**Crawler chain saw for underground stone galleries**

**Who and why**
- Marble quarries that drive galleries want to saw blocks out of the face with one machine, without blasting.
- We sell to quarry operators, 12 machines a year.

**The cut**
- At least 2.8 m deep, in a slot no wider than 45 mm.
- Vertical and horizontal cuts, to within 100 mm of floor, roof and side walls.
- At least 2.7 m of travel along the cut from one set-up.
- Chain pull 30 kN at 1 m/s or more, with 10 kN across the arm. The machine must not shift under these loads.

**The site**
- Galleries 5.2 to 5.6 m high.
- Floors slope up to 5° at the face. Access ramps reach 10°.
- It must move sideways along the face without shunting.
- Wet stone sludge and dust; air from 0 to 35 °C.
- Supply by trailing cable: 400 V, 50 Hz, three-phase, 125 A outlet, 56 kW for the main motors.

**Transport**
- At most 32 t, for the quarry's low loader.

**Safety**
- One operator with a radio remote; a stop on the remote and on the machine, to EN 60204-1.
- Nothing may drop or turn when power fails.

**Cost**
- Build cost at most €400,000. Few kinds of expensive spare parts, as quarries are remote.

**The maker**
- A builder of heavy quarry and construction machines: welding, machining, sheet metal, tube work, paint and hydraulic assembly in house. Foundries, forges, gear cutters, heat treaters, moulders and electronics firms are within reach.

---

**1. What the cut asks**

Cutting puts 30 kN along the arm and 10 kN across it. With 2.8 m of depth, these forces act metres ahead of the machine and up to 5.5 m above the floor. I estimate the moving links at 2.5 t for the column, 2.3 t for the lift carriage, 2.8 t for the rail, 1.2 t for the head carriage, 1.3 t for the head and 0.9 t for the arm.

**2. Brace against the roof**

A free-standing machine would face 30 kN × 5.5 m = 165 kNm with only its own weight to resist it. Instead, a column is jacked between floor and roof. Each roof jack (bore 100, 70 bar) presses with 55 kN. At a friction of 0.3 the pair holds 33 kN sideways. The floor jacks work at 200 bar, 157 kN each. With the load in the middle, each bears 55 kN of the roof jacks' push and 54 kN of weight. With head and arm out to one side, 33 kN × 2.1 m / 1.48 m = 47 kN more can fall on the nearer one. That makes 156 kN and leaves no margin, so they must be larger. The roof feet reach from 5.11 to 5.66 m.

**3. One arm for every plane**

A second arm for horizontal cuts would double the chain drive. One arm is cheaper:
- The carriage climbs 3050 mm.
- A rail turns 270° on the carriage.
- The head carriage runs 3000 mm along the rail.
- The arm lies outside the rail, and a 190 mm slide sets it 1110 to 1300 mm from the rail's axis.

The rail's axis travels from 1315 to 4365 mm above the floor, so the arm's plane reaches both floor and roof. The body slews on the tracks, which can then crawl parallel to the face.

**4. A blade that fits its own slot**

Six rows of 8 mm cutters make a 40.8 mm slot. The arm is a 25.4 mm core between two 4.76 mm skins, 34.9 mm in all, which leaves 2.95 mm a side. Six pockets in the core save about 125 kg against solid plate. From the holder's end, 830 mm from the swing axis, to the tool tips at about 4040 mm is 3.2 m of depth.

The 16-tooth sprocket has a pitch radius of 189.7 mm: 5.7 kNm gives 30 kN, and 60 rpm gives 1.18 m/s. A 45 kW electric motor at the head would weigh 330 kg before its gearbox. The hydraulic motor with brake and reducer weighs 184 kg, and its nose passes through the swing ring.

The chain slides over fixed shoulders: 30,000 N / (778 × 13 mm) = 3 MPa. They are hardened, greased and replaceable.

**5. One type of gearmotor for five axes**

The cost target and remote sites decide this. One braked 10 kNm gearmotor with a 17-tooth pinion drives five axes, and slew and rail use the same type of slewing ring.

| Axis | Need | Available |
|---|---|---|
| Slew | one end jack, 15.4 kN × 2.7 m = 42 kNm | 65 kNm |
| Lift, two | 83 kN weight + 30 kN pull, plus friction | 235 kN |
| Rail, two | 33 kN weight at 2.1 m, arm swung outward, + 30 kN at 1.3 m = about 109 kNm | 129 kNm |
| Feed | 33 + 30 kN, plus friction | 118 kN |
| Swing, two | 10 kN × 4 m (nose) + 30 kN × 0.4 m (tool tips at 0.6 m, less the sprocket's radius) + about 10 kNm weight = 62 kNm | 82 kNm |

A single lift motor would have about 4 kN left for friction. A single swing motor would give 41 kNm, peak 58. An upward cut with a level arm asks 46 kNm at mid-depth and 62 at the nose, so a second one is worth its 132 kg.

Long cylinders would also lift, but not over 3 m within the column's height. Racks do, and the brakes hold them.

**6. Straight guides without a long planer**

Machined ways on a 4.7 m weldment need a very large machine. Hardened round bars, 127 mm in diameter, are screwed to nine shimmed seats each instead. Twenty-four bronze shoes embrace them.

The uprights are 254 × 203 × 12.7 tubes. They share an overhang of 84 kNm. The chain pull acts up to 1.7 m to one side, with the rail level, so the nearer upright takes 50 kN of it. The 10 kN across the arm, at the nose 5.7 m ahead, add 57 kNm / 1.48 m between the uprights = 39 kN. That makes 89 kN, or 107 kNm at mid-span. Added up, that is at most 149 kNm / 683 cm³ = 218 MPa at a hose hole.

The head carriage's left side is 38.1 mm thick. At 31.75 mm it might see about 300 MPa at a shoe seat in the worst pose; now it is 300 × (31.75 / 38.1)² = 208 MPa, against a yield of 345. Fatigue under the chain's pulsing pull, with the notches at hose holes and shoe seats, is still to be worked out for uprights and side plate; if it governs, they must be thicker there.

**7. Fold it and keep it upright**

Two 160/100 cylinders tilt the column. Folded, their lever is 0.83 m, so they give about 660 kNm. The column with all at its top asks some 300 kNm.

About 4.5 t of solid steel balances the load ahead: sill, lintel, roof slats with spacers, roof beam, counterweight and two side weights. The 32 t limit allows it if all that is still to be added stays within 2.5 t. Concrete would need three times the room.

**8. Oil, heat and stopping**

An 11 kW motor runs the service pump. A tandem pump on the main motor feeds the tracks: 2 × 18 kNm / 0.328 m = 110 kN, against 50 kN of slope and some 28 kN of rolling drag on a 10° ramp. Two coolers of 0.2 kW/K shed an estimated 11 kW at 28 K over the air.

The stop drops all motor starters and the valve supply. Spring-applied brakes, load-holding valves and check valves then hold every axis and the chain, which could run on briefly without its brake.

Hoses cross the joints through rotary unions and two energy chains. At the column's hinge and at the slide they hang free.

**9. Making**

- Frames: S355 plate, laser- or plasma-cut, and sawn tube, welded. At 12 a year no casting pattern pays.
- Ring seats, hinge bosses and slide-bar holes: machined after welding, on a portal mill or floor borer, because welding moves them.
- Doors: flat cut sheet. Hood and roof: cut and folded.
- Pins, bosses, bushes and feet: turned. Shoes and tool holders: milled.
- Bought: tracks, final drives, rings, gearmotors, racks, cylinders, pumps, motors, valves, chain, cutters and switchgear.

**10. Assembly and service**

1. Weld, machine and paint the frames.
2. Fit rollers, idlers, drives and tracks.
3. Bolt counterweight and side weights to the deck, bolt the slewing ring to the undercarriage and lower the deck.
4. Install rear jacks, tilt cylinders, power pack, tank and cabinet, then roof, doors and the ballast on the roof.
5. Shim the column's bars and pin the column on.
6. Join carriage and rail aside, then bolt them to the shoes.
7. Add head carriage, head and arm. Slide the arm back 12 mm, close the chain, tension it and screw on the tools.
8. Run the hoses, fill, and test the stop.

Side doors reach valves and coolers; a roof hatch reaches filter and filler. Tools change with one screw each.

**11. Check against the brief**

- Depth: met, 3.2 m. Slot: met, 40.8 mm.
- Travel along the cut: met, 3.0 m.
- 100 mm from floor, roof and walls: met by geometry for the plane of the cut. Missed at one end of a vertical cut: with the arm on the left, a wedge of about 0.3 m stays uncut above the floor at the mouth, and on the right one under the roof. We must ask the buyer whether it may stay. Laid flat, the nose sinks an estimated 33 mm, so the column is set back 0.6° for such cuts; to be tested.
- 30 kN at 1 m/s: 30 kW from a 45 kW motor; to be tested with shoulder friction.
- 10 kN across the arm: the torque suffices, but the swing ring's teeth aren't confirmed yet (see below). The two swing gearmotors give 82 kNm, against 40 + 12 + 10 = 62 kNm at the nose in an upward swung cut with a level arm.
- No shifting: missed by the sum, as it rests on roof friction: a foot holds 0.3 × 55 = 16.5 kN, but the nearer one must hold 45 kN at mid-height and almost 89 kN in a level cut under the roof. That takes 89 / 0.3 = 297 kN a jack, and the floor jacks bear the weight besides, so roof and floor jacks must both be larger, and the uprights wide enough to take them; to be tested.
- Gallery height: met, 5.11 to 5.66 m.
- 5° floor: to be tested. I estimate tipping at 8.5° with the column leaning forward and all at its top, so the controller allows this lean only on the floor jacks. To stand plumb the column needs 53 × tan 5° = 4.6 mm of play in the large jack feet, 53 mm from the ball's centre. A 27 mm hole round the 20 mm screw would leave 3.5 mm, and so less than 4°. Theirs is 30 mm, under a 36 mm screw head, and lets them swivel 5.3°.
- 10° ramp: pull is sufficient; stability to be tested. Folded with all left at the top, it would tip backward at about 10°, so carriage and head come down first, and the controller blocks travel until they have.
- Sideways travel: met, but column foot and hoses can meet the tracks' corners. The controller interlocks slew, lean and lift height.
- Sludge and dust: to be tested. Seals, wipers and sloped track frames serve it.
- Air of 0 to 35 °C: about 63 °C oil at the upper end; to be tested.
- Supply: met, 45 + 11 kW for the main motors. At an efficiency of 0.93 and a power factor of 0.87 they draw about 100 A of the outlet's 125 A.
- Mass: 29.5 t before oil and hoses, against 32 t. Whether it stays below isn't shown: 0.4 t of oil, the hoses, the larger jacks and uprights and the chain's hood must all fit into the 2.5 t left, and have to be added up.
- Radio remote, stops and holding without power: provided; to be tested to EN 60204-1, and with them how soon the brake stops the chain.
- Cost: not costed; bought parts and shop hours must be priced against the €400,000 before release. Shared gearmotors, rings and shoes, and plate weldments, serve it.

Two more weak spots: the chain runs without a guard, so people must keep well clear of the arm. Sprocket and shoulders need a hood, and a safety radar must stop the chain when anyone comes near. How the hood is held while the arm slides to tension the chain, and from where the radar sees past rail and arm, has to be worked out. The swing ring's teeth have an estimated margin of only 8%, which its supplier must confirm for two pinions sharing the load.

The model that follows doesn't have the larger jacks and uprights, the hood or the radar yet. All of them hold up its release, and so do the fatigue sums, the total mass, the pricing, the supplier's word on the teeth and the buyer's answer on the wedge.

design.py (build123d, millimetres) builds the pieces and their assembly, and ends with product, the parts list, where each made piece names the folder of its shop programs. Part 1 of 7:

FILE: design.py
"""Crawler chain saw for underground stone galleries: x toward the face, y to the left, z up."""
import functools
import math

from build123d import *


# Stock plate, clearance holes and screw heads; screws are class 10.9 and go in with thread locker
T3, T5, T6, T10, T13, T19, T25, T32, T38, T51, T102 = 3.04, 4.76, 6.35, 9.53, 12.7, 19.05, 25.4, 31.75, 38.1, 50.8, 101.6
CLEAR = {3: 3.4, 5: 5.5, 6: 6.6, 8: 9, 10: 11, 12: 13.5, 16: 17.5, 20: 22, 24: 25}
THREAD_PITCH = {3: 0.5, 5: 0.8, 6: 1, 8: 1.25, 10: 1.5, 12: 1.75, 16: 2, 20: 2.5, 22: 1.5, 24: 3}
GLANDS, GLAND_PITCH, GLAND_THREAD = {20: 10, 25: 16, 50: 32, 63: 46}, 1.5, 12  # EN 62444: thread and the cable that it grips
HEX_HEAD = {6: (10, 4), 8: (13, 5.3), 10: (16, 6.4), 12: (18, 7.5), 16: (24, 10), 20: (30, 12.5), 24: (36, 15)}  # ISO 4017: across flats, height
CAP_HEAD = {3: (5.5, 2.5), 5: (8.5, 4), 6: (10, 5), 12: (18, 10), 16: (24, 14), 20: (30, 17)}  # ISO 4762: head, key
FLUSH_HEAD = {5: 11.2, 6: 13.44}  # ISO 10642
DOWEL, DOWEL_SUNK = (16, 35), 20  # ISO 2338, and how deep it is pressed in
DOWEL_PRESS, DOWEL_SLIP = DOWEL[0] - 0.03, DOWEL[0] + 0.03
DOWEL_FLOAT = 1  # each way along the slot that takes the second dowel of a gearmotor or of a slewing ring's race
EDGE_BREAK = 0.4  # all cut edges are dressed by hand before welding and paint; drawn only on doors, roof stack, track frames, head and arm
NIPPLE, GREASE_WAY = 8, 6.8  # a DIN 71412 nipple's thread, and the hole behind it
UP, DOWN, FORE, AFT, LEFT, RIGHT = (0, 0, 1), (0, 0, -1), (1, 0, 0), (-1, 0, 0), (0, 1, 0), (0, -1, 0)
BOTH = (-1, 1)  # right side, left side


def ring_of(radius, count, start=0.0):
    return [(radius * math.cos(a), radius * math.sin(a)) for a in (math.radians(start + 360 * k / count) for k in range(count))]


def grid(xs, ys):
    return [(x, y) for x in xs for y in ys]


def corners(length, width, x=0.0, y=0.0):
    return grid((x - length / 2, x + length / 2), (y - width / 2, y + width / 2))


def polar(radius, angle, x=0.0, y=0.0):
    return x + radius * math.cos(math.radians(angle)), y + radius * math.sin(math.radians(angle))


def ring_holes(inner, outer, count):
    """Bolts and dowels of a slewing ring's races, and the holes through which a socket reaches the outer bolts as the joint turns."""
    return dict(inner=ring_of(inner, count, 180 / count), outer=ring_of(outer, count, 180 / count), inner_dowels=ring_of(inner, 2, 90), outer_dowels=ring_of(outer, 2, 90), access=ring_of(outer, 2, 90))


# Crawlers
TRACK_Y, WHEEL_X, WHEEL_Z = 950, 1320, 400
SHOE_WIDTH, SHOE_COUNT, SHOE_R, TREAD_R = 500, 46, 366, 270
LINK_RAIL = (42, 78)  # inner and outer face from the track's middle
ROLLER_R, ROLLER_XS = 90, [-865 + 303 * k for k in range(7)]
ROLLER_Z = WHEEL_Z - TREAD_R + ROLLER_R
ROLLER_BOLTS = corners(130, 250)
FRAME_HALF, FRAME_LOW, FRAME_TOP, FRAME_REAR, FRAME_NOSE = 151, 265, 680, -980, 1530
SKID_Z = WHEEL_Z + TREAD_R - 1 - T25  # the upper run slides on the frame's top plate
SLOPE_Z, IDLER_COVER_X = 580, 1060  # behind the idler's cover the frame's outer edge falls at 45 degrees, and sheds the sludge
SLOPE_RUN = SKID_Z - SLOPE_Z
BULKHEAD_X, IDLER_BOLTS = 420, grid((-70, 70), (0,))
IDLER_BLOCK, IDLER_GUIDE = 110, (370, 60)
DRIVE_BOLTS, SPROCKET_BOLTS = ring_of(160, 10), ring_of(215, 10)
GUARD_HALF, GUARD_FACET, GUARD_DEPTH = 240, 140, 150  # the box round each track motor carries the final drive to the centre frame
GUARD_SEAM_X, GUARD_KNEE_X, GUARD_HEEL = -1250, -1050, (-590, 200)
GUARD_OPENING, GUARD_LAP = (520, 380), 38
GUARD_LID_X = (GUARD_OPENING[0] - GUARD_OPENING[1]) / 2 - WHEEL_X
GUARD_BOLTS = [polar((GUARD_OPENING[1] + GUARD_LAP) / 2, 90 - way * angle, GUARD_LID_X + way * (GUARD_LID_X + WHEEL_X), WHEEL_Z) for way in BOTH for angle in (15, 90, 165)]
CENTRE_HALF = TRACK_Y - FRAME_HALF - T25
CROSS_BEAM, CROSS_BEAM_X, CENTRE_END, TRACK_HOSE_YS = (304.8, 254, 19.05), 520, 620, (730, 690, 650)

# Turning joints: slew, rail and swing share one stack of plate, bed, ring and gearmotor
MODULE, PINION_TEETH, BIG_TEETH, SWING_TEETH, BACKLASH = 10, 17, 110, 70, 0.5
RING_HEIGHT, RING_STEP, BED_T, SEAT_T = 80, 10, 28, 35
BIG_RING = dict(teeth=BIG_TEETH, bore=385, race=462, bolt=20, **ring_holes(420, 502, 24))
SWING_RING = dict(teeth=SWING_TEETH, bore=212, race=274, bolt=16, **ring_holes(242, 306, 16))
RING_TOP = -T32 - BED_T  # below the face that carries the gearmotor
RING_BOTTOM = RING_TOP - RING_STEP - RING_HEIGHT
DRUM_D, DRUM_HEIGHT = 1120, 140
DRUM_FOOT = RING_BOTTOM - SEAT_T - DRUM_HEIGHT
PINION_R, PINION_WIDTH = MODULE * PINION_TEETH / 2, 75
BIG_MESH, SWING_MESH = MODULE * BIG_TEETH / 2 + PINION_R, MODULE * SWING_TEETH / 2 + PINION_R
GEARMOTOR_PILOT, GEARMOTOR_BOLTS, GEARMOTOR_DOWELS, SOCKET_HOLE = 200, ring_of(145, 12, 15), ring_of(145, 2), 50
SLEW_UNION = dict(d=90, tail=60, foot=ring_of(120, 4, 45), top=ring_of(85, 3))
RAIL_UNION = dict(d=150, tail=225, foot=ring_of(150, 4, 45), top=ring_of(115, 3))
UNION_HEAD, UNION_FLOAT, UNION_BUSH = 60, 5, (22, 40)  # one half of each union floats in rubber bushes, this far off its plate
UNION_BUSH_SEAT = UNION_BUSH[0] - 0.03
GREASE_UNION = dict(foot=ring_of(155, 2, 90), top=ring_of(188, 3, 60), inlet=polar(188, 120), outlet=(155, 0))
RACK_TEETH, RACK_WIDTH, RACK_BACK, RACK_HOLE_Y = 138, 80, 66, -40
RACK_PITCH = math.pi * MODULE
RACK_HALF = RACK_TEETH * RACK_PITCH / 2
RACK_HOLES = [520 * k for k in range(-4, 5)]

# Deck and housing
DECK_Z, DECK_HALF, DECK_REAR, DECK_KINK, DECK_NOSE, DECK_BOX_Z = 975, 1100, -2185, 1500, 1780, 1250
FLOOR_Z = DECK_Z - T32
DECK_TAPER = 42
CROSS_BEAM_Z = DECK_Z + DRUM_FOOT - T32 - CROSS_BEAM[1] / 2
BELLY_Z = CROSS_BEAM_Z - CROSS_BEAM[1] / 2 - T25
DATA_PLATE, DATA_PLATE_X, DATA_PLATE_SCREWS = (320, 210, 1.52), -210, corners(296, 186)  # from the deck's kink
UPRIGHT_Y, FORK_HALF = 740, 60
FLOOR_HALF = UPRIGHT_Y + FORK_HALF + T32
DECK_TIE, DECK_TIE_XS = (203.2, 203.2, 12.7), (950, 1600)
DECK_RIB_XS, DECK_RIB_HEIGHT, DECK_SENSOR_AT = (-455, -295, 295, 455), 220, (-600, 200)
POST, POST_Z, POST_HOSE_Z, HOSE_HOLE = (228.6, 228.6, 12.7), 480, 1300, 25
POST_X, POST_Y = DECK_REAR + POST[0] / 2, DECK_HALF - POST[1] / 2
HOUSE_REAR, HOUSE_FRONT, ROOF_Z, ROOF_BREAK, ROOF_SLOPE = DECK_REAR + POST[0], -360, 2510, -1360, 23.5
REAR_HALF = DECK_HALF - POST[1]
SILL, LINTEL = (254, 177.8), (203.2, 254)
WEIGHT_REAR, WEIGHT_STEP, WEIGHT_FRONT, WEIGHT_HALF, WEIGHT_BOLTS = DECK_REAR + SILL[0] + 15, -1720, -1370, 800, grid((-1800, -1480), (-450, 0, 450))
SIDE_WEIGHT, SIDE_WEIGHT_AT, SIDE_WEIGHT_BOLTS = (660, 228.6, 254), (-1610, 965), grid((-50, 240), (0,))
CRADLE_R, CRADLE_Z, CRADLE_ANGLE, CRADLE_TOP, CRADLE_LENGTH = 275, 1320, 140, DECK_BOX_Z - 15, DECK_HALF + 8 - FLOOR_HALF
RING_GUARD_R, RING_GUARD_HEIGHT, RING_GUARD_ANGLE = 600, 105, 330  # open at the pinion
ROOF_RAIL, ROOF_RAIL_Y, ROOF_SCREW_PITCH = (480, 60), DECK_HALF - T10 - 30, 380
ROOF_RAIL_FLAT, ROOF_RAIL_SLOPED = -290, (290, 810)  # middles, from the roof's break
ROOF_FALL = 1100
ROOF_HATCH, ROOF_HATCH_X, ROOF_HATCH_SCREWS = (195, 820), -140, corners(155, 846)  # over filter and filler
STUB, STUB_LENGTH, STUB_AT = (101.6, 101.6, 6.35), 145, 150
DOOR_LOW, DOOR_TOP, DOOR_SEAM, DOOR_FRONT, DOOR_RIM, DOOR_TRANSOM = 990, 2392, -1405, -640, 36, 1920
DOOR_EAVE = 2065
DOOR_FACE, KNUCKLE_R, LEAF_T, HINGE_GAP = T3 + T6, 7, 5, 2  # side and cabinet doors share hinges and latches
BASE_SCREWS, LEAF_SCREWS, REAR_HINGE_ZS, FRONT_HINGE_ZS = grid((-39,), (-18, 18)), grid((22,), (-18, 18)), (1200, 2150), (1200, 1850)
LATCH_INSET, LATCH_Z, LATCH_GRIP, LATCH_SCREWS, CONTROL_HOLE = 75, 1130, 9.6, grid((0,), (-23, 23)), 22.5  # the hole is IEC 60947's
VENT_BAR, VENT_CELLS = 6, (11, 10)
SLAT_DEPTHS, SLAT_REAR, SLAT_HALF, SPACER_DEPTH = (700, 600, 500), -2165, 980, 480
SLAT_PITCH = T25 + T19
SLAT_BOLTS = grid((DECK_REAR + LINTEL[0] / 2,), (-780, -420, 420, 780))
ROOF_BEAM, ROOF_BEAM_Z = (355.6, 152.4), ROOF_Z + 2 * SLAT_PITCH + T32
BEACON_YS, BEACON_Z, SHELF_DEPTH, ANTENNA_Y, HORN_Y = (-50, -300), 2660, 150, -175, 35
BOOM_D, BOOM_LENGTH, BOOM_Z = 44.45, 880, 2590
HATCH_HALF, HATCH_LOW, HATCH_TOP = 560, 1300, 1960
TOOL_BOX_AT, TRAY_AT, GREASE_PUMP_AT = (0, -965), (610, -965), (200, 970)
DECK_ITEM_BOLTS = grid((-150, 150), (0,))
TRAY, TOOL_BOX_SIZE = (500, 220, 130), (640, 225, 215)
REMOTE, REMOTE_Z, HOLSTER = (170, 180, 160), 1180, (203.2, 203.2, 4.76)
REAR_POCKET, POCKET_Z, POCKET_HEIGHT = (152.4, 177.8, 4.76), 995, 300
FILLER_X, FILLER_ENTRY = -2140, (810, 2100)
CLEAT_XS, CLEAT_RISE, BUNDLE_Y, BUNDLE_WIDTH = (-2620, -3000), 42, -304, 172
BUNDLE_X, BUNDLE_CUT = 1851, 650  # the hoses cut the corner at the column's hinge, so that their loop stays behind the lowest cross member as it folds

# Power pack
SAE_C = dict(pilot=127, bolts=ring_of(181 / 2, 2), bolt=16, shaft=31.75, key=(7.94, 3.5))  # SAE J744, two bolts; a key's width and how far it stands out
SAE_B = dict(pilot=101.6, bolts=ring_of(146 / 2, 2), bolt=12, shaft=22.22, key=(6.35, 2.8))
MAIN_MOTOR = dict(at=(-1420, -290), height=225, body=440, length=700, feet=(311, 356), bolt=16, shaft=55, key=(16, 4), pump=SAE_C,  # IEC 225M, key DIN 6885
                  flange=450, spigot=350, flange_bolts=ring_of(200, 8, 22.5))  # FF400
SERVICE_MOTOR = dict(at=(-1480, 310), height=160, body=340, length=500, feet=(210, 254), bolt=12, shaft=42, key=(12, 3), pump=SAE_B,  # IEC 160M
                     flange=350, spigot=250, flange_bolts=ring_of(150, 4, 45))  # FF300
SHAFT_LENGTH, FLANGE_HOLE, COUPLING = 110, 18.5, (20, 162)  # the coupling runs from, to
BELL_LENGTH, BELL_FLANGE, DAMPER_T = 190, 24, 60
TANK_X, TANK_LENGTH, TANK_HALF, TANK_LOW, TANK_DEPTH = -1400, 780, 585, 1640, 590  # 450 L of oil with all rods in, under 70 L of air
TANK_TOP = TANK_LOW + TANK_DEPTH + T13
TANK_FOOT_Y, TANK_FOOT_BOLTS = TANK_HALF + T10 / 2, grid((-350, 350), (-30,))
FILTER_AT, BREATHER_AT, THERMOMETER_AT, LID_BOLTS = (-100, -300), (-100, 300), (-150, 120), ring_of(80, 2)
SUCTION, SUCTION_LENGTH, SUCTION_RISE, TRAVEL_SUCTION_Y, LEAK_RISE, DRAIN_AT = (44.45, 4), 50, 60, -150, 440, (300, 0)
COOLING_SUCTION_Y, FLUSH_AT = 170, (-450, 250)
CHAIN_PUMP_SIZE, TRAVEL_PUMP_SIZE, SERVICE_PUMP_SIZE, COOLING_PUMP_SIZE = (270, 230), (215, 140, 120), (260, 160), (130, 110, 60)
COOLER_X, COOLER_Y, COOLER_BOLTS = -1680, 960, grid((-215, 215), (-40,))
VALVE_AT, VALVE_BOLTS, HOOD_SCREWS = (-1010, 965), corners(400, 120), grid((-120, 120), (0,))
CABINET, CABINET_X, CABINET_BOLTS = (1300, 1250, 300), -1850, corners(160, 1100, -2010)
CABINET_WALL = T3
CABINET_PLATE, PLATE_SCREWS, PLATE_STAND = (1120, 1120), corners(1070, 1060), 22
CABINET_DOOR, CABINET_DOOR_X, CABINET_HINGE_YS, CABINET_LATCH_Y = (594, 1244), 300, (-500, 500), 80
CABINET_OPENING, MULLION, MULLION_SCREWS = (1150, 1170), (90, 1230), grid((0,), (-600, 600))
MULLION_ROOM = (0.6, 4)  # in the cabinet's recesses, across and along; its ends lie outside the doors' seals
MULLION_HOLE, PLATE_HOLE = 7.5, 10  # for M6 and M8, wide because the cabinet's threads lie over a metre apart
GASKET_T, GASKET_WALL, GASKET_GAP = 6.4, 1.2, DOOR_FACE - T5  # the seal is squeezed by a good quarter
LAMPS = grid((-180, -60, 60), (510, 380, -60))
SELECTORS, LEFT_SELECTORS = grid((-180, -60, 60), (250,)), grid((-85, 35), (-190, -270))
STOP_BUTTON, LEFT_LAMPS, HANDLE_SCREWS = [(-60, 100)], [(-25, -60), *grid((-145, -65, 15, 95), (100,))], grid((-28, 28), (0,))
SWITCHGEAR = {  # middle on the plate; width, height, depth
    "isolator": ((440, 400), (140, 160, 110)), "earth_relay": ((270, 400), (100, 110, 90)), "main_starter": ((420, 110), (180, 280, 190)),
    "service_starter": ((220, 110), (90, 200, 140)), "power_supply": ((40, 400), (150, 130, 130)), "safety_relay": ((-130, 400), (90, 110, 115)),
    "plc": ((-350, 400), (300, 130, 90)), "receiver": ((-350, 130), (200, 160, 80)), "grease_starter": ((125, 160), (45, 100, 90)),
    "breakers": ((20, 165), (126, 90, 75)), "valve_contactor": ((-175, 165), (55, 90, 100)), "earth_bar": ((40, -40), (120, 20, 30)),
    "right_strip": ((300, -450), (420, 60, 50)), "left_strip": ((-300, -450), (420, 60, 50))}
SIDE_ENTRIES = [(1, -370, 25), (1, 420, 20), (1, 500, 50), (-1, -370, 25), (-1, 420, 20), (-1, 500, 25), (-1, 340, 20)]  # wall, height, thread: valves, fan, supply or beacons, antenna
BACK_ENTRIES, ENTRY_D = {(420, -130): 50, (220, -130): 25, (0, -400): 63}, 60  # main motor, service motor, harnesses
BOARD, BOARD_T, BOARD_HOLES, STANDOFF = (160, 120), 1.6, grid((-75, 0, 75), (-55, 55)), 8
CHANNEL_XS, INPUT_XS, TERMINAL_Y, SUPPLY_TERMINAL = (-56, -42, -28, -14, 14, 28, 42, 56), (-35, 35), 54, (-74, 24)
BOARDS_AT = [(200 * k, -250) for k in range(-2, 3)]

# Pin joints and tilt cylinders
PIN_D, BUSH_D, BOSS_D, BOSS_SPIGOT, BOSS_LENGTH, EYE_WIDTH, EYE_D, WELD_GAP = 76.2, 95, 150, 130, 50, 115, 150, 0.1
BUSH_PRESS, BUSH_GAP, BOSS_FACE, HINGE_EYE = 0.1, 6, FORK_HALF - 2, 109  # grease runs round the gap between an eye's two bushes
PIN_HALF, BOSS_BORE = BOSS_FACE + BOSS_LENGTH, PIN_D + 0.3
HINGE, RAM_FOOT, RAM_HEAD, LUG_R = (1890, 1240), (-1500, 1330), (1880, 2640), 105
TILT_RANGE = (24 - 90, 93 - 90)
RAM_BORE, RAM_ROD, RAM_OUTSIDE, RAM_FLOOR, RAM_PISTON, RAM_GLAND = 160, 100, 194, 170, 100, 110


def ram_length(tilt):
    reach, bearing = math.dist(HINGE, RAM_HEAD), math.degrees(math.atan2(RAM_HEAD[1] - HINGE[1], RAM_HEAD[0] - HINGE[0]))
    return math.dist(RAM_FOOT, polar(reach, bearing - tilt, *HINGE))


RAM_SHORT, RAM_NOW, RAM_LONG = ram_length(TILT_RANGE[0]), ram_length(0), ram_length(TILT_RANGE[1])

# Jacks
GALLERY = 5400
JACK_ROD, JACK_STROKE, JACK_BARREL, JACK_BOLTS, JACK_TIP = 80, 550, 130, ring_of(86, 4, 45), 60
FOOT = dict(d=175, neck=120, height=110, socket=30, rod=JACK_ROD, screw=16)
BALL_Z, BALL_SEAT, SWIVEL_HOLE, SWIVEL_RECESS, SWIVEL_PLAY = -35, JACK_ROD + 0.1, 30, 50, 2  # the feet lie flat when the column leans; the ball's centre counts from the rod's tip
FOOT_SCREW = dict(shoulder=20, length=20, thread=22, head=36, head_height=14, key=10)  # ISO 7379 form, but with a wider head, as the foot's hole lets it swivel 5 degrees
RAIL_FOOT = dict(d=110, neck=80, height=70, socket=20, rod=50, screw=12)
RAIL_JACK_OFFSET, RAIL_JACK_TIP = 60, 35
END_JACK, EDGE_JACK = dict(length=940, stroke=750, gland=2080, out=145), dict(length=670, stroke=500, gland=815, out=0)
EDGE_JACK_Z = 2120

# Column
UPRIGHT, UPRIGHT_X, COLUMN_LOW, COLUMN_TOP = (254, 203.2, 12.7), 2150, 230, 4945
COLUMN_BACK, UPRIGHT_IN, UPRIGHT_OUT = UPRIGHT_X - UPRIGHT[0] / 2, UPRIGHT_Y - UPRIGHT[1] / 2, UPRIGHT_Y + UPRIGHT[1] / 2
BAR_D, BAR_WALL, COLUMN_BAR_X, COLUMN_JACK_X = 127, 19.05, 2170, 2130
BAR_GAP, BAR_SEAT, BAR_SEATS, BAR_END_PLAY, BAR_ACCESS = 12, (70, 18, 60), [520 * k for k in range(-4, 5)], 2, 32  # seats count from the bar's middle
COLUMN_BAR_Y, COLUMN_MIDDLE = UPRIGHT_OUT + BAR_GAP + BAR_D / 2, (COLUMN_LOW + COLUMN_TOP) / 2
UPRIGHT_HOSE_Z = 400  # the jacks' hoses enter this far below and above the middle
RUNG, RUNG_ZS = (127, 76.2, 9.53), (1555, 2430, 3130, 3790, 4450)
TOP_TIE, TOP_TIE_Z = (127, 203.2, 9.53), 4810
CLIP_X, CLIP_ZS, CLIP_REACH = 2062, (-925, 0, 925), 16  # heights count from the upright's middle
GAUGE_Y, GAUGE_Z, GAUGE_WAY = 40, 1710, 14  # so do the gauges' places
HINGE_PAD, HINGE_PAD_X = (45, 210), 2075
LIGHT_X, LIGHT_Y, LIGHT_Z, SENSOR_SCREWS = 1930, 1010, 4830, grid((-35, 35), (0,))
LIFT_RACK_X = 2183
SHOE_BACK, SHOE_LIP, SHOE_SPAN, SHOE_LENGTH, SHOE_PLAY, SHOE_HOLE = 100, 6, 165, 72, 0.25, 20.5
SHIM_T = 1.9  # thicker or thinner shims set each bar straight and each shoe to its bar
GROOVE_WIDTH, WIPER_DEPTH, WIPER_ZS, SHOE_NIPPLE_Y = 5, 4, (-29, 29), 22
GREASE_GROOVE = dict(depth=2, start=22, run_out=25)  # it starts so many degrees from the lip, and ends in this radius

# Lift carriage
CARRIAGE_LOW, CARRIAGE_TOP, CARRIAGE_X, RING_PLATE_X = 1905, 3570, 2290, 2450
CARRIAGE_HALF, CARRIAGE_FACE = COLUMN_BAR_Y + SHOE_BACK + SHIM_T, CARRIAGE_X + T38
CARRIAGE_SHOES = [z + 135 * k for z in (2045, 3040) for k in range(4)]
GUSSET_ZS, CARRIAGE_WEB_Y, RING_PLATE_HALF = (2390, 2915, 3095, CARRIAGE_TOP - T25), 560, 700
RAIL_Z, CARRIAGE_VALVE_Z = 2990, 2030
RAIL_PINION_ANGLE = 5 * 360 / BIG_TEETH  # five teeth to each side of the ring's lowest point
LIFT_PINION_Y = UPRIGHT_IN - RACK_BACK - PINION_R
LIFT_RACK_Z = COLUMN_LOW + RACK_HALF  # the racks stand on the column's end plates
LIFT_PINION_Z = LIFT_RACK_Z - 8.5 * RACK_PITCH
LIFT_RANGE = (COLUMN_LOW - CARRIAGE_LOW, COLUMN_TOP - CARRIAGE_TOP)

# Rail: heights are measured from its axis
RAIL_PLATE_X = RING_PLATE_X - DRUM_FOOT
RAIL_BACK, RAIL_HALF, RAIL_BAR_X, RAIL_BAR_Y = RAIL_PLATE_X + T25, 2231, 2935, 740
RAIL_BEAM, RAIL_RUNG, RAIL_RUNG_ZS = (203.2, 127, 15.88), (76.2, 101.6, 9.53), (-1570, -860, -300, 300, 860, 1570)
RAIL_BEAM_Y = RAIL_BAR_Y - BAR_D / 2 - BAR_GAP - RAIL_BEAM[1] / 2
RAIL_PLATE_HALF, RACK_BAR_WIDTH, BAR_CAP_D = 860, 76.2, 200
RUNG_FACE = RAIL_BACK + RAIL_RUNG[0]
FEED_RACK_X = RUNG_FACE + T25

# Head carriage, slide and head
SADDLE_X, SADDLE_LOW, SADDLE_TOP, SADDLE_EDGE = 3018, 2940, 4402, 3160
SADDLE_FACE, SADDLE_HALF = SADDLE_X + T32, RAIL_BAR_Y + SHOE_BACK + SHIM_T
LEFT_SIDE_T, SLIDE_BRACKET_T = T38, T25  # the left side takes the arm's moment to its shoes, the bracket the slide cylinder's push
SADDLE_SHOES, SADDLE_RIB_ZS = (3080, 3240, 3900, 4340), (3300, 4365)
SADDLE_BACK, SIDE_RIB_ZS, RIB_SCREW_X = RAIL_BAR_X - 60, (3165, 4125), 3080
RIB_SCREWS = grid((RIB_SCREW_X,), [z + T19 / 2 for z in SADDLE_RIB_ZS])
FEED_PINION_Y, FEED_PINION_Z = 370, 3110
FEED_RACK_Z = FEED_PINION_Z - 3.5 * RACK_PITCH
FEED_RANGE = (RAIL_Z - RAIL_HALF - SADDLE_LOW, RAIL_Z + RAIL_HALF - SADDLE_TOP)
HOOD, HOOD_AT = (500, 535, 340), (-550, 3950)
SWING_X, SWING_Z, ARM_Y, ARM_ANGLE = 3850, 3880, 1150, 20
SLIDE_RANGE, SLIDE_X, SLIDE_SPREAD, SLIDE_BAR_D, SLIDE_BUSH_D, SLIDE_BOSS_D = (-40, 150), 3150, 370, 88.9, 105, 140
SLIDE_LUG_YS = (-60, SADDLE_HALF - SLIDE_RANGE[1] - EYE_WIDTH / 2)
SLIDE_START = SLIDE_LUG_YS[0] - EYE_WIDTH / 2 + SLIDE_RANGE[0]
SLIDE_RAM_BOLTS, SLIDE_BAR_LENGTH = ring_of(32, 2), SADDLE_HALF + LEFT_SIDE_T - SLIDE_START + SLIDE_BRACKET_T
SLIDE_BAR_HOLES, SLIDE_BAR_SEAT = grid((SLIDE_X,), (SWING_Z - SLIDE_SPREAD, SWING_Z + SLIDE_SPREAD)), SLIDE_BAR_D + 0.4
ARM_FACE, HOLDER_T = T25 / 2 + T5, 50.5
HOLDER_Z = ARM_FACE + T13  # from the arm's middle plane toward the head
HOLDER_FACE = HOLDER_Z + HOLDER_T
HEAD_Y = ARM_Y - HOLDER_FACE + RING_BOTTOM
HEAD_X, HEAD_LOW, HEAD_TOP, HEAD_START, HEAD_SHELF_ZS = 3240, 3330, 4360, -110, (3330, 4300)
SWING_PINION_ANGLE = ARM_ANGLE + 202.5
SWING_PINION_ANGLES = (SWING_PINION_ANGLE, SWING_PINION_ANGLE - 13 * 360 / SWING_TEETH)  # thirteen teeth apart, between the head's back and its upper shelf

# Energy chains of lift and feed
CHAIN_D, ANCHOR_R, ANCHOR_STAND = 84, 56, (SADDLE_X - RUNG_FACE) / 2
LIFT_LOOP_X, LIFT_LOOP_R, LIFT_LOOP_Z, CARRIAGE_ANCHOR_Z = COLUMN_BACK + ANCHOR_STAND, 360, 1550, 2500
FEED_LOOP_X, FEED_LOOP_Y, FEED_LOOP_R, FEED_LOOP_Z, SADDLE_ANCHOR_Z = RUNG_FACE + ANCHOR_STAND, -155, 320, 2250, 3370

# Arm and chain: x runs along the arm from the sprocket; all beyond the shoulder lies in the cut
CHAIN_LINKS, CHAIN_PITCH, CHAIN_WIDTH, CHAIN_PIN, KERF = 120, 74, 24, 18, 40.82
CHAIN_BELLY, CHAIN_GROOVE, CHAIN_BACK = -22, 12, 29  # from the line of the pins
SPROCKET_TEETH, SHOULDER, NOSE_X, NOSE_R = 16, (650, -330, 800), 3862, 120  # here the stiff links lie taut; they stand off the curves, and need 9 more than the line of the pins
SPROCKET_R = CHAIN_PITCH / 2 / math.sin(math.pi / SPROCKET_TEETH)
SPROCKET_TIP = SPROCKET_R * math.cos(math.pi / SPROCKET_TEETH) + CHAIN_GROOVE - 2  # a link lies as a chord, and the roof of its groove clears the tooth by 2
SPROCKET_SCREWS, SPROCKET_PILOT, SPROCKET_PLAY, SPROCKET_FLANK = ring_of(75, 8), 90, 3.2, 20
ARM_ROOT, HOLDER_END, CLAMP_BOLTS = 240, 830, grid((592, 742), (-120, 120))
LET_BACK, TAKE_UP = 12, 38  # slid back, the arm leaves the chain 21 of slack to be closed; forward it takes up the wear
TENSION_BLOCK_X, THRUST_LUG_X, TENSION_Z = 640, 712, HOLDER_FACE + 30
PAD_HALF, DISTRIBUTOR_AT = 160, (640, 290)
WEAR_FACE = CHAIN_BELLY - 0.2
ARM_EDGE, SKIN_EDGE, POCKET_EDGE, GREASE_PORT = WEAR_FACE - T19, -96, -135, -62  # from the line of the pins
ARM_RIB_XS, ARM_RIB, PLUG_WELD = [1100 + 360 * k for k in range(7)], 50, 26
WEAR_RAIL, WEAR_RAIL_COUNT, WEAR_RAIL_SCREWS = 770, 4, grid((-355, 0, 355), (0,))
SHOULDER_SCREWS, GREASE_ANGLES, GREASE_MOUTH = (-15, -5, 5, 15), (10, 0, -10), 20  # degrees from the shoulder's middle; each mouth reaches under both of the chain's lands
STRIP, STRIP_COUNT, STRIP_EDGE, STRIP_SCREWS = (700, 80), 4, -8, grid((-300, 0, 300), (-10,))
NOSE_BEARING, NOSE_SPACER_T, NOSE_WHEEL_T = (90, 125, 22), 1.52, 23  # ISO 15, size NCF 2918
NOSE_HUB_D, NOSE_BORE = NOSE_BEARING[0] + 0.02, NOSE_BEARING[1] - 0.03  # k5 and N7
NOSE_PLATE_LENGTH, HUB_SPIGOT, NOSE_SEAL, NOSE_NIPPLE_AT = 325, (44, 4.5), (140, 160, 1.5), (-57, 0)
HUB_SCREWS, NOSE_SCREWS, NOSE_DOWELS = ring_of(35, 6, 30), grid((-300, -230, -160), (-55, 55)), grid((-265, -195), (0,))
CUTTER_D, CUTTER_LENGTH, CUTTER_Z, CUTTER_SEAT, CUTTER_RAKE = 8, 8.1, 25, 6, 5  # the rake is negative, and gives the edge its clearance
TOOL_BASE, TOOL_FIN, TOOL_SCREW_X, TOOL_RELIEF = (60, 36, 8), (28, 12, 26.5), 17, 10  # the fin's top falls toward its heel, which then clears the rock round the nose
TOOL_KEY_X, TOOL_KEY = -14, (8, 2.5)  # a rib across each link takes the cutting force off the screw
TOOL_SLOT = (TOOL_KEY[0] + 0.2, TOOL_KEY[1] + 0.3)
CUTTER_YS = [(KERF - CUTTER_D) / 2 * k / 5 for k in (1, -1, 3, -3, 5, -5)]


# ---------------------------------------------------------------- features that many pieces share
def outline(*points, mode=Mode.ADD):
    turning = sum(a[0] * b[1] - a[1] * b[0] for a, b in zip(points, points[1:] + points[:1]))
    Polygon(*(points if turning > 0 else points[::-1]), align=None, mode=mode)


def panel(x0, x1, y0, y1, r=0, mode=Mode.ADD):
    with Locations(((x0 + x1) / 2, (y0 + y1) / 2)):
        RectangleRounded(x1 - x0, y1 - y0, r, mode=mode) if r else Rectangle(x1 - x0, y1 - y0, mode=mode)


def window(x0, x1, y0, y1, r=0):
    panel(x0, x1, y0, y1, r, Mode.SUBTRACT)


def discs(points, d, mode=Mode.ADD):
    with Locations(*points):
        Circle(d / 2, mode=mode)


def holes(points, d):
    discs(points, d, Mode.SUBTRACT)


def moved(points, x, y, angle=0.0):
    c, s = math.cos(math.radians(angle)), math.sin(math.radians(angle))
    return [(x + u * c - v * s, y + u * s + v * c) for u, v in points]


def motor_seat(x, y, angle=0.0):
    holes([(x, y)], GEARMOTOR_PILOT + 2)
    holes(moved(GEARMOTOR_BOLTS, x, y, angle), 16)


def gearmotor_seat(x, y, angle=0.0):
    """Two dowels set the mesh: one places the gearmotor, the other clocks it in a slot of its flange. Pilot and bolts have room."""
    motor_seat(x, y, angle)
    holes(moved(GEARMOTOR_DOWELS, x, y, angle), DOWEL_PRESS)


def block(x0, x1, y0, y1, z0, z1, mode=Mode.ADD):
    with Locations(((x0 + x1) / 2, (y0 + y1) / 2, (z0 + z1) / 2)):
        Box(x1 - x0, y1 - y0, z1 - z0, mode=mode)


def rounds(*steps, points=((0, 0),), plane=Plane.XY, mode=Mode.ADD):
    """Cylinders (diameter, from, to) along the plane's normal."""
    for d, start, end in steps:
        with Locations(*[plane.location * Pos(x, y, (start + end) / 2) for x, y in points]):
            Cylinder(d / 2, abs(end - start), mode=mode)


def bores(*steps, points=((0, 0),), plane=Plane.XY):
    rounds(*steps, points=points, plane=plane, mode=Mode.SUBTRACT)


def break_edges(plate, windows=False):
    """Chamfers a plate's outline on both faces, and its windows if a hand reaches into them."""
    flats = plate.faces().filter_by(Plane.XY).sort_by(Axis.Z)
    wires = [wire for face in (flats[0], flats[-1]) for wire in (face.outer_wire(), *[inner for inner in face.inner_wires() if windows and inner.length > math.pi * max(CLEAR.values())])]
    chamfer([edge for wire in wires for edge in wire.edges()], EDGE_BREAK)


def half_section(*points):
    """The sketch of a turned piece: radius and height."""
    with BuildSketch(Plane.XZ) as section:
        outline(*points)
    return section.sketch


def box_section(size):
    width, height, wall = size
    with BuildSketch() as section:
        RectangleRounded(width, height, 2 * wall)
        RectangleRounded(width - 2 * wall, height - 2 * wall, wall, mode=Mode.SUBTRACT)
    return section.sketch


def bend_radius(thickness):
    return 2 * thickness


def folded_section(points, thickness):
    """The section of a bent sheet whose outer face runs through points, turning left."""
    ways = [(Vector(b) - Vector(a)).normalized() for a, b in zip(points, points[1:])]
    normals = [Vector(-way.Y, way.X) for way in ways]
    mitres = [(a + b) / (1 + a.dot(b)) for a, b in zip(normals[:1] + normals, normals + normals[-1:])]
    inner = [Vector(p) + m * thickness for p, m in zip(points, mitres)]
    with BuildSketch(Plane.XZ) as section:
        with BuildLine():
            FilletPolyline(*points, radius=bend_radius(thickness) + thickness)
            FilletPolyline(*inner, radius=bend_radius(thickness))
            Line(points[0], inner[0])
            Line(points[-1], inner[-1])
        make_face()
    return section.sketch


def channel_line(width, depth):
    return [(-width / 2, depth), (-width / 2, 0), (width / 2, 0), (width / 2, depth)]


@functools.cache
def gear_face(teeth):
    """Involute teeth, 20 degrees, one of them centred on +x."""
    pitch, pressure = MODULE * teeth / 2, math.radians(20)
    base, tip, root = pitch * math.cos(pressure), pitch + MODULE, pitch - 1.25 * MODULE
    involute = lambda a: math.tan(a) - a
    half = lambda r: math.degrees((RACK_PITCH / 2 - BACKLASH) / (2 * pitch) + involute(pressure) - involute(math.acos(min(1, base / r))))
    start, edges = max(base, root), []
    for middle in (360 * k / teeth for k in range(teeth)):
        for way in BOTH:
            edges.append(Edge.make_three_point_arc(*[polar(r, middle + way * half(r)) for r in (start, pitch, tip)]))
            if root < start:
                edges.append(Edge.make_line(polar(root, middle + way * half(start)), polar(start, middle + way * half(start))))
        edges.append(Edge.make_line(polar(tip, middle - half(tip)), polar(tip, middle + half(tip))))
        edges.append(Edge.make_line(polar(root, middle + half(start)), polar(root, middle + 360 / teeth - half(start))))
    return Face(Wire(edges))


def wrap(circles):
    """The straights and arcs of a band that runs anticlockwise round circles (x, y, radius)."""
    pairs = list(zip(circles, circles[1:] + circles[:1]))
    normals = [math.degrees(math.atan2(b[1] - a[1], b[0] - a[0]) - math.acos((a[2] - b[2]) / math.dist(a[:2], b[:2]))) for a, b in pairs]
    edges = []
    for k, (a, b) in enumerate(pairs):
        turn = (normals[k] - normals[k - 1]) % 360
        edges.append(Edge.make_three_point_arc(*[polar(a[2], normals[k - 1] + turn * f, *a[:2]) for f in (0, 0.5, 1)]))
        edges.append(Edge.make_line(polar(a[2], normals[k], *a[:2]), polar(b[2], normals[k], *b[:2])))
    return edges


def stations(edges, count, first=0.0):
    """Evenly spaced places along a band: x runs with it, y points inward."""
    step, places = sum(e.length for e in edges) / count, []
    for k in range(count):
        run = (first + k * step) % (count * step)
        for edge in edges:
            if run <= edge.length:
                places.append(Location(Plane(edge @ (run / edge.length), x_dir=edge % (run / edge.length), z_dir=UP)))
                break
            run -= edge.length
    return places


def chain_line(offset=0.0):
    x, y, r = SHOULDER
    return wrap([(0, 0, SPROCKET_R + offset), (x, -y, r + offset), (NOSE_X, 0, NOSE_R + offset), (x, y, r + offset)])


def chain_face(offset):
    return Face(Wire(chain_line(offset)))


def chain_pins(shift=0.0):
    """One pin lies right behind the sprocket's axis; shift is in pitches."""
    line = chain_line()
    return stations(line, CHAIN_LINKS, line[0].length / 2 + shift * sum(edge.length for edge in line) / CHAIN_LINKS)


def chain_links():
    return chain_pins(0.5)


def tool_seats():
    """On the back of each link: x runs with the chain, z points outward."""
    return [link * Pos(0, -CHAIN_BACK, 0) * Rot(90, 0, 0) for link in chain_links()]


def edge_seats(offset, length, count):
    """The middles of strips that lie end to end along both long edges of the arm; y points outward."""
    edge = chain_line(offset)[5]
    way = (edge % 0) * -1
    upper = [Location(Plane(edge @ 1 + way * (length + 2) * (k + 0.5), x_dir=way, z_dir=UP)) for k in range(count)]
    return upper + [Rot(180, 0, 0) * seat for seat in upper]


def strip_seats():
    return edge_seats(STRIP_EDGE - STRIP[1] / 2, STRIP[0], STRIP_COUNT)


def wear_rail_seats():
    """On the arm's edge; z points outward."""
    return [seat * Rot(-90, 0, 0) for seat in edge_seats(ARM_EDGE, WEAR_RAIL, WEAR_RAIL_COUNT)]


def shoulder_seats():
    """At the centre of each shoulder; y points to the middle of its arc."""
    x, y, _ = SHOULDER
    upper = Location(Plane((x, y, 0), x_dir=(chain_line()[6] % 0.5) * -1, z_dir=UP))
    return [upper, Rot(180, 0, 0) * upper]


def on_shoulder(angle, offset=WEAR_FACE):
    """From a shoulder's centre out to its arc; z points outward."""
    return Rot(0, 0, angle) * at((0, SHOULDER[2] + offset, 0), LEFT)


def arm_half(x, offset):
    edge = chain_line(offset)[5]
    return (edge @ ((x - (edge @ 0).X) / ((edge @ 1).X - (edge @ 0).X))).Y


# ---------------------------------------------------------------- places
def at(origin, z=UP, x=None):
    return Location(Plane(origin, x_dir=x or (LEFT if abs(z[0]) > 0.99 else FORE), z_dir=z))


def side(y, thickness):
    """For a plate that is drawn in x and z, and lies from y to y + thickness."""
    return at((0, y + thickness, 0), RIGHT)


def sides(y, thickness, about=(0,)):
    return [side(middle + start, thickness) for middle in about for start in (-y - thickness, y)]


def facing(x, z=0.0):
    """For a plate that is drawn in y and z, and lies ahead of x."""
    return at((x, 0, z), FORE)


def levels(z, thickness):
    """For a level plate that is drawn for the left side and turned over for the right."""
    return [at((0, 0, z + thickness), DOWN), at((0, 0, z))]


def across(x, z, half):
    """For a tube that runs from -half to half in y."""
    return at((x, half, z), RIGHT)


def cutter_seat(y):
    """The mouth of a tool holder's pocket; z points out of it."""
    return Pos(0, y, CUTTER_Z) * Rot(0, 90 - CUTTER_RAKE, 0)


def back_entries():
    """Thread and place of each gland, on the cabinet's outer face."""
    return [(thread, at((*point, 0), DOWN)) for point, thread in BACK_ENTRIES.items()]


def side_entries():
    return [(thread, at((way * CABINET[0] / 2, y, 100), (way, 0, 0))) for way, y, thread in SIDE_ENTRIES]


def on(places, points=((0, 0),), z=0.0, under=False):
    """Places at points of each of the places, z above it; under turns them over."""
    return [place * Pos(x, y, z) * Rot(180 * under, 0, 0) for place in places for x, y in points]


def placed(piece, places):
    return [place * piece for place in places]


# ---------------------------------------------------------------- undercarriage
def frame_side_points():
    """What both sides of a frame share: over the roller guard, round the idler, to the upper edge."""
    return [(-560, 180), (-560, 105), (0, 105), (0, 150), (-40, FRAME_LOW), (IDLER_COVER_X, FRAME_LOW), (IDLER_COVER_X, 135), (1450, 135), (FRAME_NOSE, 200), (FRAME_NOSE, 590), (1440, FRAME_TOP)]


def make_track_outer_plate():
    with BuildPart() as part:
        with BuildSketch():
            outline((FRAME_REAR, FRAME_LOW), (-500, FRAME_LOW), *frame_side_points(), (IDLER_COVER_X, FRAME_TOP), (IDLER_COVER_X, SLOPE_Z), (FRAME_REAR, SLOPE_Z))
            holes([(BULKHEAD_X - 62, 457)], 90)  # reaches the tensioner's grease valve
            holes([(ROLLER_XS[2], FRAME_LOW - 55)], 110)  # lets the sludge out from under the roller's end
        extrude(amount=T25)
        break_edges(part, windows=True)
    return part.part


def make_idler_cover():
    with BuildPart() as part:
        with BuildSketch():
            outline((IDLER_COVER_X, FRAME_LOW), (FRAME_NOSE, FRAME_LOW), *frame_side_points()[-2:], (IDLER_COVER_X, FRAME_TOP))
            offset(amount=-8)
        extrude(amount=T10)
    return part.part


def guard_points(margin=0.0):
    """The outer face of the box round a track motor, from the centre plate round the drive to its heel; or a line outside it."""
    half, flat = GUARD_HALF + margin, GUARD_HALF - GUARD_FACET + margin * math.tan(math.pi / 8)
    nose = moved([(-flat, half), (-half, flat), (-half, -flat), (-flat, -half)], -WHEEL_X, WHEEL_Z)
    return [(-CENTRE_END, WHEEL_Z + half), *nose, (GUARD_KNEE_X, WHEEL_Z - half), (GUARD_HEEL[0] + margin, GUARD_HEEL[1] - margin)]


def make_track_inner_plate():
    with BuildPart() as part:
        with BuildSketch():
            outline(*guard_points(15)[1:], *frame_side_points(), (FRAME_REAR, FRAME_TOP))
            holes([(-WHEEL_X, WHEEL_Z)], 282)
            holes(moved(DRIVE_BOLTS, -WHEEL_X, WHEEL_Z), CLEAR[16])
        extrude(amount=T25)
    return part.part


def make_track_top():
    with BuildPart() as part:
        with BuildSketch():
            panel(FRAME_REAR + 50, WHEEL_X - 330, TRACK_Y - FRAME_HALF, TRACK_Y + FRAME_HALF - SLOPE_RUN)
        extrude(amount=T25)
    return part.part


def make_track_slope():
    with BuildPart() as part:
        with BuildSketch():
            panel(FRAME_REAR + 10, IDLER_COVER_X, -SLOPE_RUN / math.sqrt(2), SLOPE_RUN / math.sqrt(2))
        extrude(amount=T19)
    return part.part


def make_roller_bar():
    with BuildPart() as part:
        with BuildSketch():
            panel(FRAME_REAR + 10, 1060, 100, FRAME_HALF)
            holes([(x + u, v) for x in ROLLER_XS for u, v in ROLLER_BOLTS if v > 0], 16)
        extrude(amount=T25)
    return part.part


def make_idler_guide():
    with BuildPart() as part:
        with BuildSketch():
            panel(-IDLER_GUIDE[0] / 2, IDLER_GUIDE[0] / 2, FRAME_HALF - IDLER_GUIDE[1], FRAME_HALF)
        extrude(amount=T25)
    return part.part


def make_bulkhead():
    with BuildPart() as part:  # takes the recoil spring's thrust
        with BuildSketch():
            outline((-FRAME_HALF, -75), (FRAME_HALF, -75), (FRAME_HALF, SLOPE_Z - WHEEL_Z), (FRAME_HALF - SLOPE_RUN, SKID_Z - WHEEL_Z), (-FRAME_HALF, SKID_Z - WHEEL_Z))
            holes(IDLER_BOLTS, CLEAR[20])
            holes([(0, 0)], 50)
        extrude(amount=T25)
    return part.part


def motor_guard_line():
    return [*guard_points()[:-2], (GUARD_SEAM_X, WHEEL_Z - GUARD_HALF)]


def guard_floor_line():
    return [motor_guard_line()[-1], *guard_points()[-2:], (GUARD_HEEL[0], BELLY_Z)]


def make_motor_guard():
    """Roof and nose of the box; with floor and cheek it takes the moment of the chain's pull off the inner plate."""
    with BuildPart() as part:
        extrude(folded_section(motor_guard_line(), T13), GUARD_DEPTH / 2, both=True)
    return part.part


def make_guard_floor():
    with BuildPart() as part:
        extrude(folded_section(guard_floor_line(), T13), GUARD_DEPTH / 2, both=True)
        bores((HOSE_HOLE, 0, WHEEL_Z), points=[(GUARD_SEAM_X + 60, 0)])  # drain
    return part.part


def make_guard_cheek():
    margin = 8
    with BuildPart() as part:
        with BuildSketch():
            outline(*guard_points(margin), (GUARD_HEEL[0] + margin, BELLY_Z), (-CENTRE_END, BELLY_Z))
            with Locations((-CROSS_BEAM_X, CROSS_BEAM_Z)):
                RectangleRounded(*CROSS_BEAM[:2], 2 * CROSS_BEAM[2], mode=Mode.SUBTRACT)
            holes(grid((-CENTRE_END,), (CROSS_BEAM_Z - CROSS_BEAM[1] / 2, CROSS_BEAM_Z + CROSS_BEAM[1] / 2)), 16)  # clear the cross beam's welds
            with Locations((GUARD_LID_X, WHEEL_Z)):  # reaches the drive's bolts and its hoses
                SlotOverall(*GUARD_OPENING, mode=Mode.SUBTRACT)
            holes(GUARD_BOLTS, 12)
        extrude(amount=T13)
    return part.part


def make_guard_lid():
    with BuildPart() as part:
        with BuildSketch():
            with Locations((GUARD_LID_X, WHEEL_Z)):
                SlotOverall(*[size + 2 * GUARD_LAP for size in GUARD_OPENING])
            holes(GUARD_BOLTS, CLEAR[12])
        extrude(amount=T10)
    return part.part


def make_cross_beam():
    with BuildPart() as part:
        extrude(box_section(CROSS_BEAM), 2 * CENTRE_HALF)
        bores((HOSE_HOLE, -CROSS_BEAM[0], CROSS_BEAM[0]), points=[(0, CENTRE_HALF + way * y) for way in BOTH for y in TRACK_HOSE_YS], plane=Plane.YZ)
    return part.part


def make_centre_plate():
    with BuildPart() as part:
        with BuildSketch():
            Rectangle(2 * CENTRE_END, 2 * CENTRE_HALF)
            holes([(0, 0)], SLEW_UNION["d"] + 50)
            holes(SLEW_UNION["foot"], 12)
        extrude(amount=T32)
    return part.part

def make_belly_plate():
    with BuildPart() as part:  # closes the centre frame to a box
        with BuildSketch():
            Rectangle(2 * CENTRE_END, 2 * CENTRE_HALF)
            holes([(0, 0)], 450)
        extrude(amount=T25)
    return part.part


def make_drum():
    with BuildPart() as part:
        with BuildSketch():
            Circle(DRUM_D / 2)
            holes([(0, 0)], DRUM_D - 2 * T19)
        extrude(amount=DRUM_HEIGHT)
    return part.part


def make_ring_seat():
    with BuildPart() as part:  # seats and beds are faced, drilled and reamed after welding
        with BuildSketch():
            Circle(DRUM_D / 2 + 15)
            holes([(0, 0)], 2 * BIG_RING["race"] - 20)
            holes(BIG_RING["outer"], 20)
            holes(BIG_RING["outer_dowels"], DOWEL_PRESS)
        extrude(amount=SEAT_T)
    return part.part


def ring_bed_sketch(ring):
    with BuildSketch() as sketch:
        Circle(ring["race"] - 2)
        holes([(0, 0)], 2 * ring["bore"])
        holes(ring["inner"], CLEAR[ring["bolt"]])
        holes(ring["inner_dowels"], DOWEL_PRESS)
    return sketch.sketch


def make_ring_bed():
    with BuildPart() as part:
        extrude(ring_bed_sketch(BIG_RING), BED_T)
    return part.part


def make_swing_bed():
    with BuildPart() as part:
        extrude(ring_bed_sketch(SWING_RING), BED_T)
    return part.part


def make_track_chain():
    """Link rails and triple-grouser shoes as one closed chain; the pins and bushes between the rails are left out"""
    band = lambda r: wrap([(WHEEL_X, 0, r), (-WHEEL_X, 0, r)])
    shoes = stations(band(SHOE_R), SHOE_COUNT, math.pi * SHOE_R + WHEEL_X)
    plate, tip = -12, SHOE_R - WHEEL_Z
    grousers = [p for x in (-58, 0, 58) for p in ((x - 13, plate), (x - 7, tip), (x + 7, tip), (x + 13, plate))]
    with BuildPart() as part:
        with BuildSketch():
            with Locations(*shoes):
                outline((79, 0), (-79, 0), (-79, plate), *grousers, (79, plate))
        extrude(amount=SHOE_WIDTH / 2, both=True)
        with BuildSketch(Plane.XY.offset(LINK_RAIL[0]), Plane.XY.offset(-LINK_RAIL[1])):
            SlotCenterToCenter(2 * WHEEL_X, 2 * SHOE_R + 4)
            SlotCenterToCenter(2 * WHEEL_X, 2 * TREAD_R, mode=Mode.SUBTRACT)
            with Locations(*[shoe * Pos(0, 45) for shoe in shoes]):
                SlotOverall(64, 30, mode=Mode.SUBTRACT)
        extrude(amount=LINK_RAIL[1] - LINK_RAIL[0])
    return part.part


def make_final_drive_case():
    with BuildPart() as part:
        rounds((240, -FRAME_HALF - T25 - GUARD_DEPTH, -FRAME_HALF - T25), (280, -FRAME_HALF - T25, -FRAME_HALF), (370, -FRAME_HALF, -111), (300, -111, -50), (200, -50, 60), (240, 60, 120))
        bores((16, -FRAME_HALF, -111), points=DRIVE_BOLTS)
    return part.part


def make_final_drive_hub():
    with BuildPart() as part:
        revolve(half_section((100.05, -49.9), (238, -49.9), (238, -15), (190, -15), (190, 175), (170, 200), (60, 210), (0, 210), (0, 120.1), (120.1, 120.1), (120.1, 59.9), (100.05, 59.9)))
        bores((16, -50, -15), points=SPROCKET_BOLTS)
        rounds((20, 195, 212), points=ring_of(150, 12))
    return part.part


def make_track_sprocket():
    with BuildPart() as part:
        with BuildSketch():
            Circle(335)
            holes(ring_of(328, 25), 66)
            holes([(0, 0)], 500)
        extrude(amount=25, both=True)
        revolve(half_section((190.1, -15), (245, -15), (245, -LINK_RAIL[1]), (TREAD_R, -LINK_RAIL[1]), (TREAD_R, LINK_RAIL[1]), (245, LINK_RAIL[1]), (245, 10), (190.1, 10)))
        bores((CLEAR[16], -15, 10), points=SPROCKET_BOLTS)
    return part.part


def make_idler_yoke():
    """Shaft, slide blocks, yoke, recoil spring and grease cylinder"""
    end = BULKHEAD_X - WHEEL_X
    with BuildPart() as part:
        rounds((80, -90, 90))
        for way in BOTH:
            block(-90, 90, -IDLER_BLOCK / 2, IDLER_BLOCK / 2, *sorted((way * 85, way * (FRAME_HALF - 0.5))))
            block(-340, -90, -40, 40, *sorted((way * 85, way * 130)))
        block(-390, -340, -50, 50, -130, 130)
        rounds((100, end + 40, -390), *[(145, x, x + 32) for x in range(end + 50, -430, 48)], plane=Plane.YZ)
        block(end, end + 40, -50, 50, -110, 110)
        bores((20, end, end + 40), points=[(v, u) for u, v in IDLER_BOLTS], plane=Plane.YZ)
    return part.part


def make_idler_wheel():
    half = [(40.05, 84.9), (85, 84.9), (95, 25), (235, 25), (245, LINK_RAIL[1]), (TREAD_R, LINK_RAIL[1]), (TREAD_R, 38), (298, 32)]
    with BuildPart() as part:
        revolve(half_section(*half, *[(r, -z) for r, z in half[::-1]]))
    return part.part


def make_roller_shaft():
    seat = FRAME_LOW - ROLLER_Z
    with BuildPart() as part:
        rounds((60, -98, 98), (90, 98, 149), (90, -149, -98), plane=Plane.XZ)
        for way in BOTH:
            block(-85, 85, *sorted((way * 103, way * 147)), seat - 25, seat)
        bores((CLEAR[16], 0, seat), points=ROLLER_BOLTS)
    return part.part


def make_roller_shell():
    half = [(30.05, 97.9), (70, 97.9), (98, 94), (98, 83), (ROLLER_R, 81), (ROLLER_R, 36), (72, 28)]
    with BuildPart() as part:
        revolve(half_section(*half, *[(r, -z) for r, z in half[::-1]]))
    return part.part


def union_body(union):
    d = union["d"]
    with BuildPart() as part:
        rounds((d + 190, 0, 20), (d + 75, 20, 210), (d + 30, -union["tail"], 0))
        bores((d + 10.1, 40, 210), (d + 30.1, 20, 40.1))
        bores((CLEAR[12], 0, 20), points=union["foot"])
    return part.part


def union_spindle(union):
    d, top = union["d"], -T32 - DRUM_FOOT - UNION_FLOAT
    with BuildPart() as part:
        rounds((d + 30, 20.1, 40), (d + 10, 40, top - 25), (d + 105, top - 25, top), (d, top, UNION_HEAD - DRUM_FOOT))
        bores((10, top - 25, top), points=union["top"])
    return part.part


def make_union_bush():
    with BuildPart() as part:  # rubber between two steel sleeves
        rounds((UNION_BUSH[0], 0, UNION_BUSH[1]))
        bores((10.2, 0, UNION_BUSH[1]))
    return part.part


# ---------------------------------------------------------------- slewing rings, gearmotors and racks
def race(ring, gap):
    """The four-point ball track, drawn as a ridge."""
    r, middle = ring["race"] + gap, RING_TOP - (RING_HEIGHT + RING_STEP) / 2
    return [(r, middle - 12), (r + 12, middle), (r, middle + 12)]


def race_dowel_seats(points, low):
    """Each race is ordered with one dowel hole, which places it, and one radial slot, which clocks it."""
    with BuildSketch(Plane.XY.offset(low)) as sketch:
        discs(points[1:], DOWEL_SLIP)
        with Locations(points[0]):
            SlotCenterToCenter(2 * DOWEL_FLOAT, DOWEL_SLIP, rotation=90)
    return sketch.sketch
